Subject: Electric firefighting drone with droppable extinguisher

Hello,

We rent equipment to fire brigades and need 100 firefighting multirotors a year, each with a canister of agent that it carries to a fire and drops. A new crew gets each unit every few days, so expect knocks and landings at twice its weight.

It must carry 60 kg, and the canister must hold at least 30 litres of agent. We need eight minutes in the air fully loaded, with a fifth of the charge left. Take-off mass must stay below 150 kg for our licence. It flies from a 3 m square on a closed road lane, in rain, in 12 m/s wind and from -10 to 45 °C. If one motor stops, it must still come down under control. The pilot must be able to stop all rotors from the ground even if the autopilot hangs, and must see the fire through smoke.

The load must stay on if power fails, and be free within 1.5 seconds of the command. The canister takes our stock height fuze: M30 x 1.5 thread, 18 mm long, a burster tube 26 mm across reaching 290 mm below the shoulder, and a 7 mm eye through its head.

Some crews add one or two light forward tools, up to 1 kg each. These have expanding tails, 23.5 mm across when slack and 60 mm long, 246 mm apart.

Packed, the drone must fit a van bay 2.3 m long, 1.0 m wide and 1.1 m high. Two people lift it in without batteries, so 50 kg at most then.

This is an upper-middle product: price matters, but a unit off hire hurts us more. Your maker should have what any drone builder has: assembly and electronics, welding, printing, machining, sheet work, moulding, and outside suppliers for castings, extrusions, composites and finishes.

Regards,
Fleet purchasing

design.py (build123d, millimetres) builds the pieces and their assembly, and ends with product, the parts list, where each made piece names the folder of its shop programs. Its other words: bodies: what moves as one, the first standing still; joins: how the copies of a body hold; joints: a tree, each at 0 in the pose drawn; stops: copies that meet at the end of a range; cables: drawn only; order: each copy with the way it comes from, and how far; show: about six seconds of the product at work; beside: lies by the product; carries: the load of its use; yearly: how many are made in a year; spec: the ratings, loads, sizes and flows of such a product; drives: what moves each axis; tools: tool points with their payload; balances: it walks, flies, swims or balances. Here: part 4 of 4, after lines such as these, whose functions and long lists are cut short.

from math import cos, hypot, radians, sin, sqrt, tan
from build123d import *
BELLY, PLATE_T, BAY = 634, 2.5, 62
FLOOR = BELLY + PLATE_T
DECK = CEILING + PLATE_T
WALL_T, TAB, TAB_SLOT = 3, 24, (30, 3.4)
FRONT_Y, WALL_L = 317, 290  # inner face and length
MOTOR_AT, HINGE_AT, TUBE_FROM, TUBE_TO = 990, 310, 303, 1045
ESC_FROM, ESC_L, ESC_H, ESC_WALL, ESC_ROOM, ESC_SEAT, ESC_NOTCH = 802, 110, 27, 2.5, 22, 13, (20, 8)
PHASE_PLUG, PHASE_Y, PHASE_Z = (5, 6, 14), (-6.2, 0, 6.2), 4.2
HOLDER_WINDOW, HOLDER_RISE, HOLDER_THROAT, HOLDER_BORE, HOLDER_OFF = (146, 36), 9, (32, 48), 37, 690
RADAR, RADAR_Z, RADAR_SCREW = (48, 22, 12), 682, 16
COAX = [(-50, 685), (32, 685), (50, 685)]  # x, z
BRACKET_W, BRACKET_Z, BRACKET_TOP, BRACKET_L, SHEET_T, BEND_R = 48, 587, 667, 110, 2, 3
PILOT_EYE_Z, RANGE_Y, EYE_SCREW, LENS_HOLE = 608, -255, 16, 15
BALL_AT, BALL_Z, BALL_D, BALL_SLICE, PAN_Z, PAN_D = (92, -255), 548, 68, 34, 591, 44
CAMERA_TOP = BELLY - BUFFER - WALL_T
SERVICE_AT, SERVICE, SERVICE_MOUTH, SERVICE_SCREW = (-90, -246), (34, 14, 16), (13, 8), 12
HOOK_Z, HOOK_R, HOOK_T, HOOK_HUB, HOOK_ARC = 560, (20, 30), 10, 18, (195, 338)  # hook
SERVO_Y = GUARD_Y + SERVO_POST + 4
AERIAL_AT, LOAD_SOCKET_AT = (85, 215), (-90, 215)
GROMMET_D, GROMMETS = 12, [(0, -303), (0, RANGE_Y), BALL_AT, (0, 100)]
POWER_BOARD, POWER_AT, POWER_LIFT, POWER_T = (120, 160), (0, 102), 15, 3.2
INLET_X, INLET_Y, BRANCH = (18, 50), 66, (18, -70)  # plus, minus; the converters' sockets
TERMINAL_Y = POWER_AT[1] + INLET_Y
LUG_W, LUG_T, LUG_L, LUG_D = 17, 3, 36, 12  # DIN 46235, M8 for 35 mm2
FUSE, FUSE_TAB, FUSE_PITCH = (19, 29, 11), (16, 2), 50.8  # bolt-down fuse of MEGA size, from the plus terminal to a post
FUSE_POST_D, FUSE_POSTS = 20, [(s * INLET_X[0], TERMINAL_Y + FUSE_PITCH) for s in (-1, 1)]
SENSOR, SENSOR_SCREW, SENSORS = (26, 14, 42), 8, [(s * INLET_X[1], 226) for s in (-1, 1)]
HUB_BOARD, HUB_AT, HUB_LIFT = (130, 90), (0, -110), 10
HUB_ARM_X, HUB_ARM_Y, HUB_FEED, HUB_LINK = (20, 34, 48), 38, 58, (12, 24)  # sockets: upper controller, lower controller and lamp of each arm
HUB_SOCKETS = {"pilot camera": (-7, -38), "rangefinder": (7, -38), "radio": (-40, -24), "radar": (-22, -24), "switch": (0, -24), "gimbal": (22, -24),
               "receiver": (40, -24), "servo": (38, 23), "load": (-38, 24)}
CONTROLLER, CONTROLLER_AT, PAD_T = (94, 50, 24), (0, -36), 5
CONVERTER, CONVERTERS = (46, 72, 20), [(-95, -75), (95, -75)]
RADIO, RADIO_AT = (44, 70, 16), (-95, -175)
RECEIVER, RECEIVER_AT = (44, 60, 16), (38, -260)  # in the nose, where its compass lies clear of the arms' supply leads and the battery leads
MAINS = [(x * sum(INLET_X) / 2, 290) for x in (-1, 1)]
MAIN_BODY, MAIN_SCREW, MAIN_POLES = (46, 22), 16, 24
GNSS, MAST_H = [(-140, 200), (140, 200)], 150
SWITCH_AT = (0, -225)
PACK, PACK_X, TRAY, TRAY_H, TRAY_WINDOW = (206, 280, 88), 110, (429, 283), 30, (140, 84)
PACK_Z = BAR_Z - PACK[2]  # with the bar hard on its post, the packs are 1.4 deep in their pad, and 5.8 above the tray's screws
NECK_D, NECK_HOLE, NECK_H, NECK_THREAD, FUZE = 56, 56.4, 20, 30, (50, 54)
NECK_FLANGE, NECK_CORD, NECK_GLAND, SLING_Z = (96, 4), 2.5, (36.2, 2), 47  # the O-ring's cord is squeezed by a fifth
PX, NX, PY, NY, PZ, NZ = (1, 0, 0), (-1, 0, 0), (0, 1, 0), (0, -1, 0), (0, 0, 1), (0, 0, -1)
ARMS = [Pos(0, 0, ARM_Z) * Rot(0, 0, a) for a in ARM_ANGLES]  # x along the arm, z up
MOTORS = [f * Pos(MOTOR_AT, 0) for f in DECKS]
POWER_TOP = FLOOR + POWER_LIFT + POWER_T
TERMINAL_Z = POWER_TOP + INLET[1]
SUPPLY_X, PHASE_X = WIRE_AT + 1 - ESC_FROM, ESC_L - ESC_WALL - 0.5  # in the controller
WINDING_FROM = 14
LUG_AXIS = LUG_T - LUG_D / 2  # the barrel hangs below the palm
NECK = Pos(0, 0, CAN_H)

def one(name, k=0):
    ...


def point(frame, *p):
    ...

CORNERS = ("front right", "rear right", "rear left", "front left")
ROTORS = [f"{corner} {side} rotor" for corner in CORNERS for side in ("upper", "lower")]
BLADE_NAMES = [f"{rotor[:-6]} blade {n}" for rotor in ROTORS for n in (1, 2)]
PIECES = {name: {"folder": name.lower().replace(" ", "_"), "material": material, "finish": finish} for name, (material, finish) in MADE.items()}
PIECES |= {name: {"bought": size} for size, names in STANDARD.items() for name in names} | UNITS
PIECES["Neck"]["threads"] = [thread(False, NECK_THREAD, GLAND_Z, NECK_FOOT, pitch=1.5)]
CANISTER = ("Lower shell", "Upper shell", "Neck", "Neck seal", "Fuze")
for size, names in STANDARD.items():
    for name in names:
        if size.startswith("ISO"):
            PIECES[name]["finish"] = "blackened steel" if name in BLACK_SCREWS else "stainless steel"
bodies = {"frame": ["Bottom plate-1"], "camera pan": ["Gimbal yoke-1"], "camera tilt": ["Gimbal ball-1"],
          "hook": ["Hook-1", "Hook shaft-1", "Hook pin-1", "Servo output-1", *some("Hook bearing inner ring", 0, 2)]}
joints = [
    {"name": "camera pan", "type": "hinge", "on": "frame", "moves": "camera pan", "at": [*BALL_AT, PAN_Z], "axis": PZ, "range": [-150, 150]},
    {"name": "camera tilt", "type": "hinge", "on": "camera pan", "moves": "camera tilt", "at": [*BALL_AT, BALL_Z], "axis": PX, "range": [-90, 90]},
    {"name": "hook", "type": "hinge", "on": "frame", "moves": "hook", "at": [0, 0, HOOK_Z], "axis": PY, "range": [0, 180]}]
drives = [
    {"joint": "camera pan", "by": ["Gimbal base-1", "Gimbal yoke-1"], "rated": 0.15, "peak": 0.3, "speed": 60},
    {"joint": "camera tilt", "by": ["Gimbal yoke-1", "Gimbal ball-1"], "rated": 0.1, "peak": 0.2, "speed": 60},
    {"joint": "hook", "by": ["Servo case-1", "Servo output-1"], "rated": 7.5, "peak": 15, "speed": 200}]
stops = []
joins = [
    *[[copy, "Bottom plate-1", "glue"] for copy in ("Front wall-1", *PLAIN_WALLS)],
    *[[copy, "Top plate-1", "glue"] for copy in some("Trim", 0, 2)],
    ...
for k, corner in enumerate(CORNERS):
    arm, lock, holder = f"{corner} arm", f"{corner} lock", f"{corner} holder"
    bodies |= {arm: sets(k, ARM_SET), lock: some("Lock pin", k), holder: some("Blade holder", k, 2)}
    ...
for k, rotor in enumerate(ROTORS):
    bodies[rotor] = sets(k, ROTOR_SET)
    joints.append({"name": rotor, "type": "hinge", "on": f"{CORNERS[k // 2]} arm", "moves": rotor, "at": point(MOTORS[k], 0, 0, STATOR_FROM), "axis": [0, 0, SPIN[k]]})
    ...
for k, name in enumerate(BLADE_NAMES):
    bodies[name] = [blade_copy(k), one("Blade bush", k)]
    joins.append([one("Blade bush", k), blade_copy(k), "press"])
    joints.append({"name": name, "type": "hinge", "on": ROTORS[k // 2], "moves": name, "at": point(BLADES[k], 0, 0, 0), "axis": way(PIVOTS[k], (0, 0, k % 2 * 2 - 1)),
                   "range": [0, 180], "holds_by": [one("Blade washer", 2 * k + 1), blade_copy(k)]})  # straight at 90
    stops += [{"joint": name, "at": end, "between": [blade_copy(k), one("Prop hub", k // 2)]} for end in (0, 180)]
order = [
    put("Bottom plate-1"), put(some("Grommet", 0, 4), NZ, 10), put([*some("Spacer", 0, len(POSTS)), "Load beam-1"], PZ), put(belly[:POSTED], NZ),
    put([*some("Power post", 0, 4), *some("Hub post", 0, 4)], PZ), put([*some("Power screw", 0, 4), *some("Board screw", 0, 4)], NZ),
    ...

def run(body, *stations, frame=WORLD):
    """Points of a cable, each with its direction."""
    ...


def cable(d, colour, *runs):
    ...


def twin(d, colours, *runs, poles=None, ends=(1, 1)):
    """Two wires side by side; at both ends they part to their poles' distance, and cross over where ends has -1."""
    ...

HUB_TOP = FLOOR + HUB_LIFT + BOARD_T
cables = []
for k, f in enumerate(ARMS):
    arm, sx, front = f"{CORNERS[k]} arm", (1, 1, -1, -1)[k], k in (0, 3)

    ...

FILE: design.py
for k, f in enumerate(MOTORS):
    for y, colour in zip(PHASE_Y, ("black", "yellow", "blue")):
        stations = ((ESC_FROM + PHASE_X + PHASE_PLUG[2] - MOTOR_AT, y, PHASE_Z), PX), ((-58, y, PHASE_Z), PX), ((-45, y, WINDING_FROM), (0.15, 0, 1))
        cables.append(cable(5, colour, run(f"{CORNERS[k // 2]} arm", *stations, frame=f)))
LEAD_Z, PORT_Z = TERMINAL_Z + LUG_AXIS, FLOOR + PAD_T + 11
for s, (mx, my), (_, post_y), sensor in zip((-1, 1), MAINS, FUSE_POSTS, SENSORS):
    plus, minus = mx - s * MAIN_POLES / 2, mx + s * MAIN_POLES / 2
    for x, colour in ((plus, "red"), (minus, "black")):
        cables.append(cable(10, colour, run("frame", ((x + s * 30, PACK[1] / 2, PACK_Z + 40), PY), ((x, my - 21, DECK + 23), PY))))
    cables += [cable(10, "red", run("frame", ((plus, my, DECK - 6), NZ), ((s * INLET_X[0], post_y + LUG_L, LEAD_Z + FUSE_TAB[1]), NY))),
               cable(10, "black", run("frame", ((minus, my, DECK - 6), NZ), ((sensor[0], post_y + LUG_L, LEAD_Z), NY), ((sensor[0], TERMINAL_Y + LUG_L, LEAD_Z), NY)))]
    cx, cy = CONVERTERS[s > 0]
    ports = [(s * 34, CONTROLLER_AT[1] + y, PORT_Z) for y in (13, 0, -13)]
    cables += [  # the converter's input and output, the current sensor, the satellite antenna, the controller's link
        *twin(2, ("red", "black"), run("frame", ((s * BRANCH[0], POWER_AT[1] + BRANCH[1], POWER_TOP), (-0.1, 0, 1)), ((s * 42, 24, 678), (s, -0.3, 0)), ((s * 72, 0, 666), (s * 0.4, -1, -0.4)), ((cx - s * 10, cy + CONVERTER[1] / 2, FLOOR + 10), NY)), poles=5),
        *twin(2.4, ("red", "black"), run("frame", ((cx, cy - CONVERTER[1] / 2, FLOOR + 10), NY), ((s * 78, -134, 660), (-s, 0, 0.4)), ((s * 61, -124, 672), PY), ((s * HUB_FEED, HUB_AT[1], HUB_TOP), (-s * 0.1, 0, -1))), poles=5),
        cable(3, "white", run("frame", ((sensor[0], sensor[1] + SENSOR[1] / 2, FLOOR + 8), PY), ((s * 62, 250, FLOOR + 8), (s, 0, 0)), ((s * 72, 232, FLOOR + 12), NY),
                              ((s * 71, 170, 672), (0, -1, 0.5)), ((s * 50, 120, 684), (-s * 0.5, -1, 0)), ((s * 22, 4, 684), NY), (ports[0], NZ))),
        cable(3, "black", run("frame", ((*GNSS[s > 0], DECK + MAST_H - 9), NZ), ((*GNSS[s > 0], DECK - 9), NZ), ((s * 112, 170, 672), (-s * 0.6, -1, 0)), ((s * 62, 60, 678), NY),
                              ((s * 62, -8, 678), NY), ((RECEIVER_AT[0] + s * 10, -112, 692), NY), ((RECEIVER_AT[0] + s * 10, RECEIVER_AT[1] + 55, 692), NY),
                              ((RECEIVER_AT[0] + s * 10, RECEIVER_AT[1] + 15, FLOOR + RECEIVER[2]), NZ))),
        cable(4, "grey", run("frame", (ports[2], PZ), ((s * 22, -68, 676), (-s * 0.6, -1, 0)), ((s * HUB_LINK[0], HUB_AT[1] + HUB_LINK[1], HUB_TOP), NZ)))]


def to_hub(socket, *stations):
    """A unit's two supply wires, down to its socket on the hub board."""
    x, y = HUB_SOCKETS[socket]
    d, poles = (1.8, 7.92) if socket == "servo" else (1.5, 3.75)  # the outer pins of JST VH and GH
    return twin(d, ("red", "black"), run("frame", *stations, ((HUB_AT[0] + x, HUB_AT[1] + y, HUB_TOP), NZ)), poles=poles, ends=(1, 1 if y < 0 else -1))


cables += [
    *to_hub("pilot camera", ((0, GROMMETS[0][1], PILOT_EYE_Z + 13), PZ), ((0, GROMMETS[0][1], FLOOR + 8), PZ), ((-8, -270, 668), PY), ((-7, -170, 668), PY)),

    *to_hub("rangefinder", ((0, RANGE_Y, BRACKET_Z + SHEET_T + 22), PZ), ((0, RANGE_Y, FLOOR + 8), PZ), ((8, -220, 666), PY), ((7, -170, 668), PY)),
    *to_hub("gimbal", ((*BALL_AT, CAMERA_TOP), PZ), ((*BALL_AT, FLOOR + 8), PZ), ((66, -222, 668), (-0.8, 1, 0)), ((25, -158, 670), PY)),
    *to_hub("radar", ((0, -FRONT_Y - WALL_T, RADAR_Z), PY), ((0, -300, RADAR_Z), PY), ((-18, -240, 678), PY), ((-22, -160, 674), PY)),
    *to_hub("switch", ((*SWITCH_AT, DECK - 16), NZ), ((0, -202, 674), PY), ((0, -158, 674), PY)),
    *to_hub("radio", ((RADIO_AT[0] + RADIO[0] / 2, RADIO_AT[1] - 10, FLOOR + 8), PX), ((-44, -158, 670), PY)),
    *to_hub("receiver", ((RECEIVER_AT[0], RECEIVER_AT[1] + RECEIVER[1] / 2, FLOOR + 8), PY), ((40, -195, 648), (0, 1, 0.3)), ((40, -158, 670), PY)),
    cable(3, "grey", run("frame", ((*SERVICE_AT, FLOOR + SERVICE[2]), PZ), ((-72, -215, 680), (0.4, 1, 0)), ((-56, -120, 680), PY), ((-44, -62, 676), (0.3, 1, 0)),
                         ((-34, CONTROLLER_AT[1], PORT_Z), NZ))),
    *to_hub("servo", ((0, SERVO_Y + 41, HOOK_Z + 44), PY), ((0, GROMMETS[3][1], HOOK_Z + 62), PZ), ((0, GROMMETS[3][1], FLOOR + 1), PZ), ((11, 93, FLOOR + 11.5), (1, -0.6, 0)),
           ((66, 45, FLOOR + 11.5), (0.3, -1, 0)), ((64, 0, FLOOR + 16), NY), ((54, -60, 670), (-0.4, -1, 0))),
    *to_hub("load", ((*LOAD_SOCKET_AT, BELLY + 13), PZ), ((-98, 175, 690), NY), ((-66, 60, 688), NY), ((-66, -10, 688), NY), ((-46, -64, 672), (0.5, -1, 0))),
    cable(3, "black", run("frame", ((*AERIAL_AT, BELLY + 9), PZ), ((96, 175, 690), NY), ((66, 60, 688), NY), ((66, -10, 688), NY), ((0, -62, 692), (-1, -0.5, 0)),
                          ((-76, -116, 692), (-0.6, -1, 0)), ((RADIO_AT[0], RADIO_AT[1] + 25, FLOOR + RADIO[2]), NZ))),
    *[cable(3, "black", run("frame", ((x, -FRONT_Y + 6, z), PY), ((x / 2 - 15, -270 + 8 * n, z + 5), (-0.6, 1, 0)), ((RADIO_AT[0] + 12, RADIO_AT[1] - 45 + 12 * n, 680), (-0.5, 1, -0.3)),
                            ((RADIO_AT[0], RADIO_AT[1] - 20 + 12 * n, FLOOR + RADIO[2]), NZ))) for n, (x, z) in enumerate(COAX)],
    # the fuze's arming lead: it goes to the load socket, and pulls off as the canister drops
    *twin(0.8, ("black", "black"), run("frame", ((-FUZE[0] / 2, 0, 62), (-1, 0, 1)), ((-62, 0, 84), NX), ((-100, 0, 34), (-0.8, 0, -1)), ((-124, 25, -8), (0, 1, -0.4)),
                                       ((-90, 130, -24), (0.5, 1, -0.3)), ((0, 180, -43), PX), frame=NECK)),
    # the sling, a spliced loop of 5 mm HMPE rope, 240 long but drawn a little longer, hangs behind the fuze; as the hook shuts, it lifts the canister 5 mm clear of its 45 mm stand, which isn't drawn
    {"d": 5, "finish": "dark grey fabric", "through": run(
        "frame", *[((x, y, NECK_H + SLING_Z - drop), d) for x, y, drop, d in (
            (-15, 0, 0, PX), (28, 0, 0, PX), (40, 18, 6, (-0.2, 1, -0.5)), (24, 44, 44, (-0.2, 0.3, -0.9)), (0, 52, 62, NX),
            (-24, 44, 44, (-0.2, -0.3, 0.9)), (-33, 18, 6, (-0.2, -1, 0.5)), (-22, 0, 0, PX), (-15, 0, 0, PX))], frame=NECK)},
]

product = {
    "name": "Coaxial eight-rotor firefighting drone",
    "yearly": 100,
    "pieces": PIECES, "bodies": bodies, "joins": joins, "joints": joints, "stops": stops, "drives": drives, "cables": cables, "order": order,
    "balances": True,
    "beside": [one(name) for name in CANISTER],
    "tools": [{"on": "Hook-1", "at": [0, 0, HOOK_Z - HOOK_R[0]], "payload_kg": 60}],
    "carries": [{"on": ["Hook-1"], "newtons": 600}],
    "show": [
        {"move": {f"{corner} holder": HOLDER_OFF for corner in CORNERS}, "seconds": 0.7},
        {"move": {name: 90 for name in BLADE_NAMES}, "seconds": 1},
        {"move": {name: 720 for name in ROTORS} | {"camera pan": 100, "camera tilt": 30}, "seconds": 1.5, "steady": True},
        {"move": {name: 1440 for name in ROTORS} | {"camera pan": -60, "camera tilt": 90}, "seconds": 1.5, "steady": True},
        {"move": {name: 2160 for name in ROTORS} | {"hook": 180}, "seconds": 1.5, "steady": True}],
    "spec": {"grams": 64500, "volts": 66.6, "watts": 18000,
             "loads": [{"on": "Tip mount-1", "newtons": 565, "way": PZ, "at": point(ARMS[0], MOTOR_AT, 0, 0)}]},  # an arm's full thrust
}
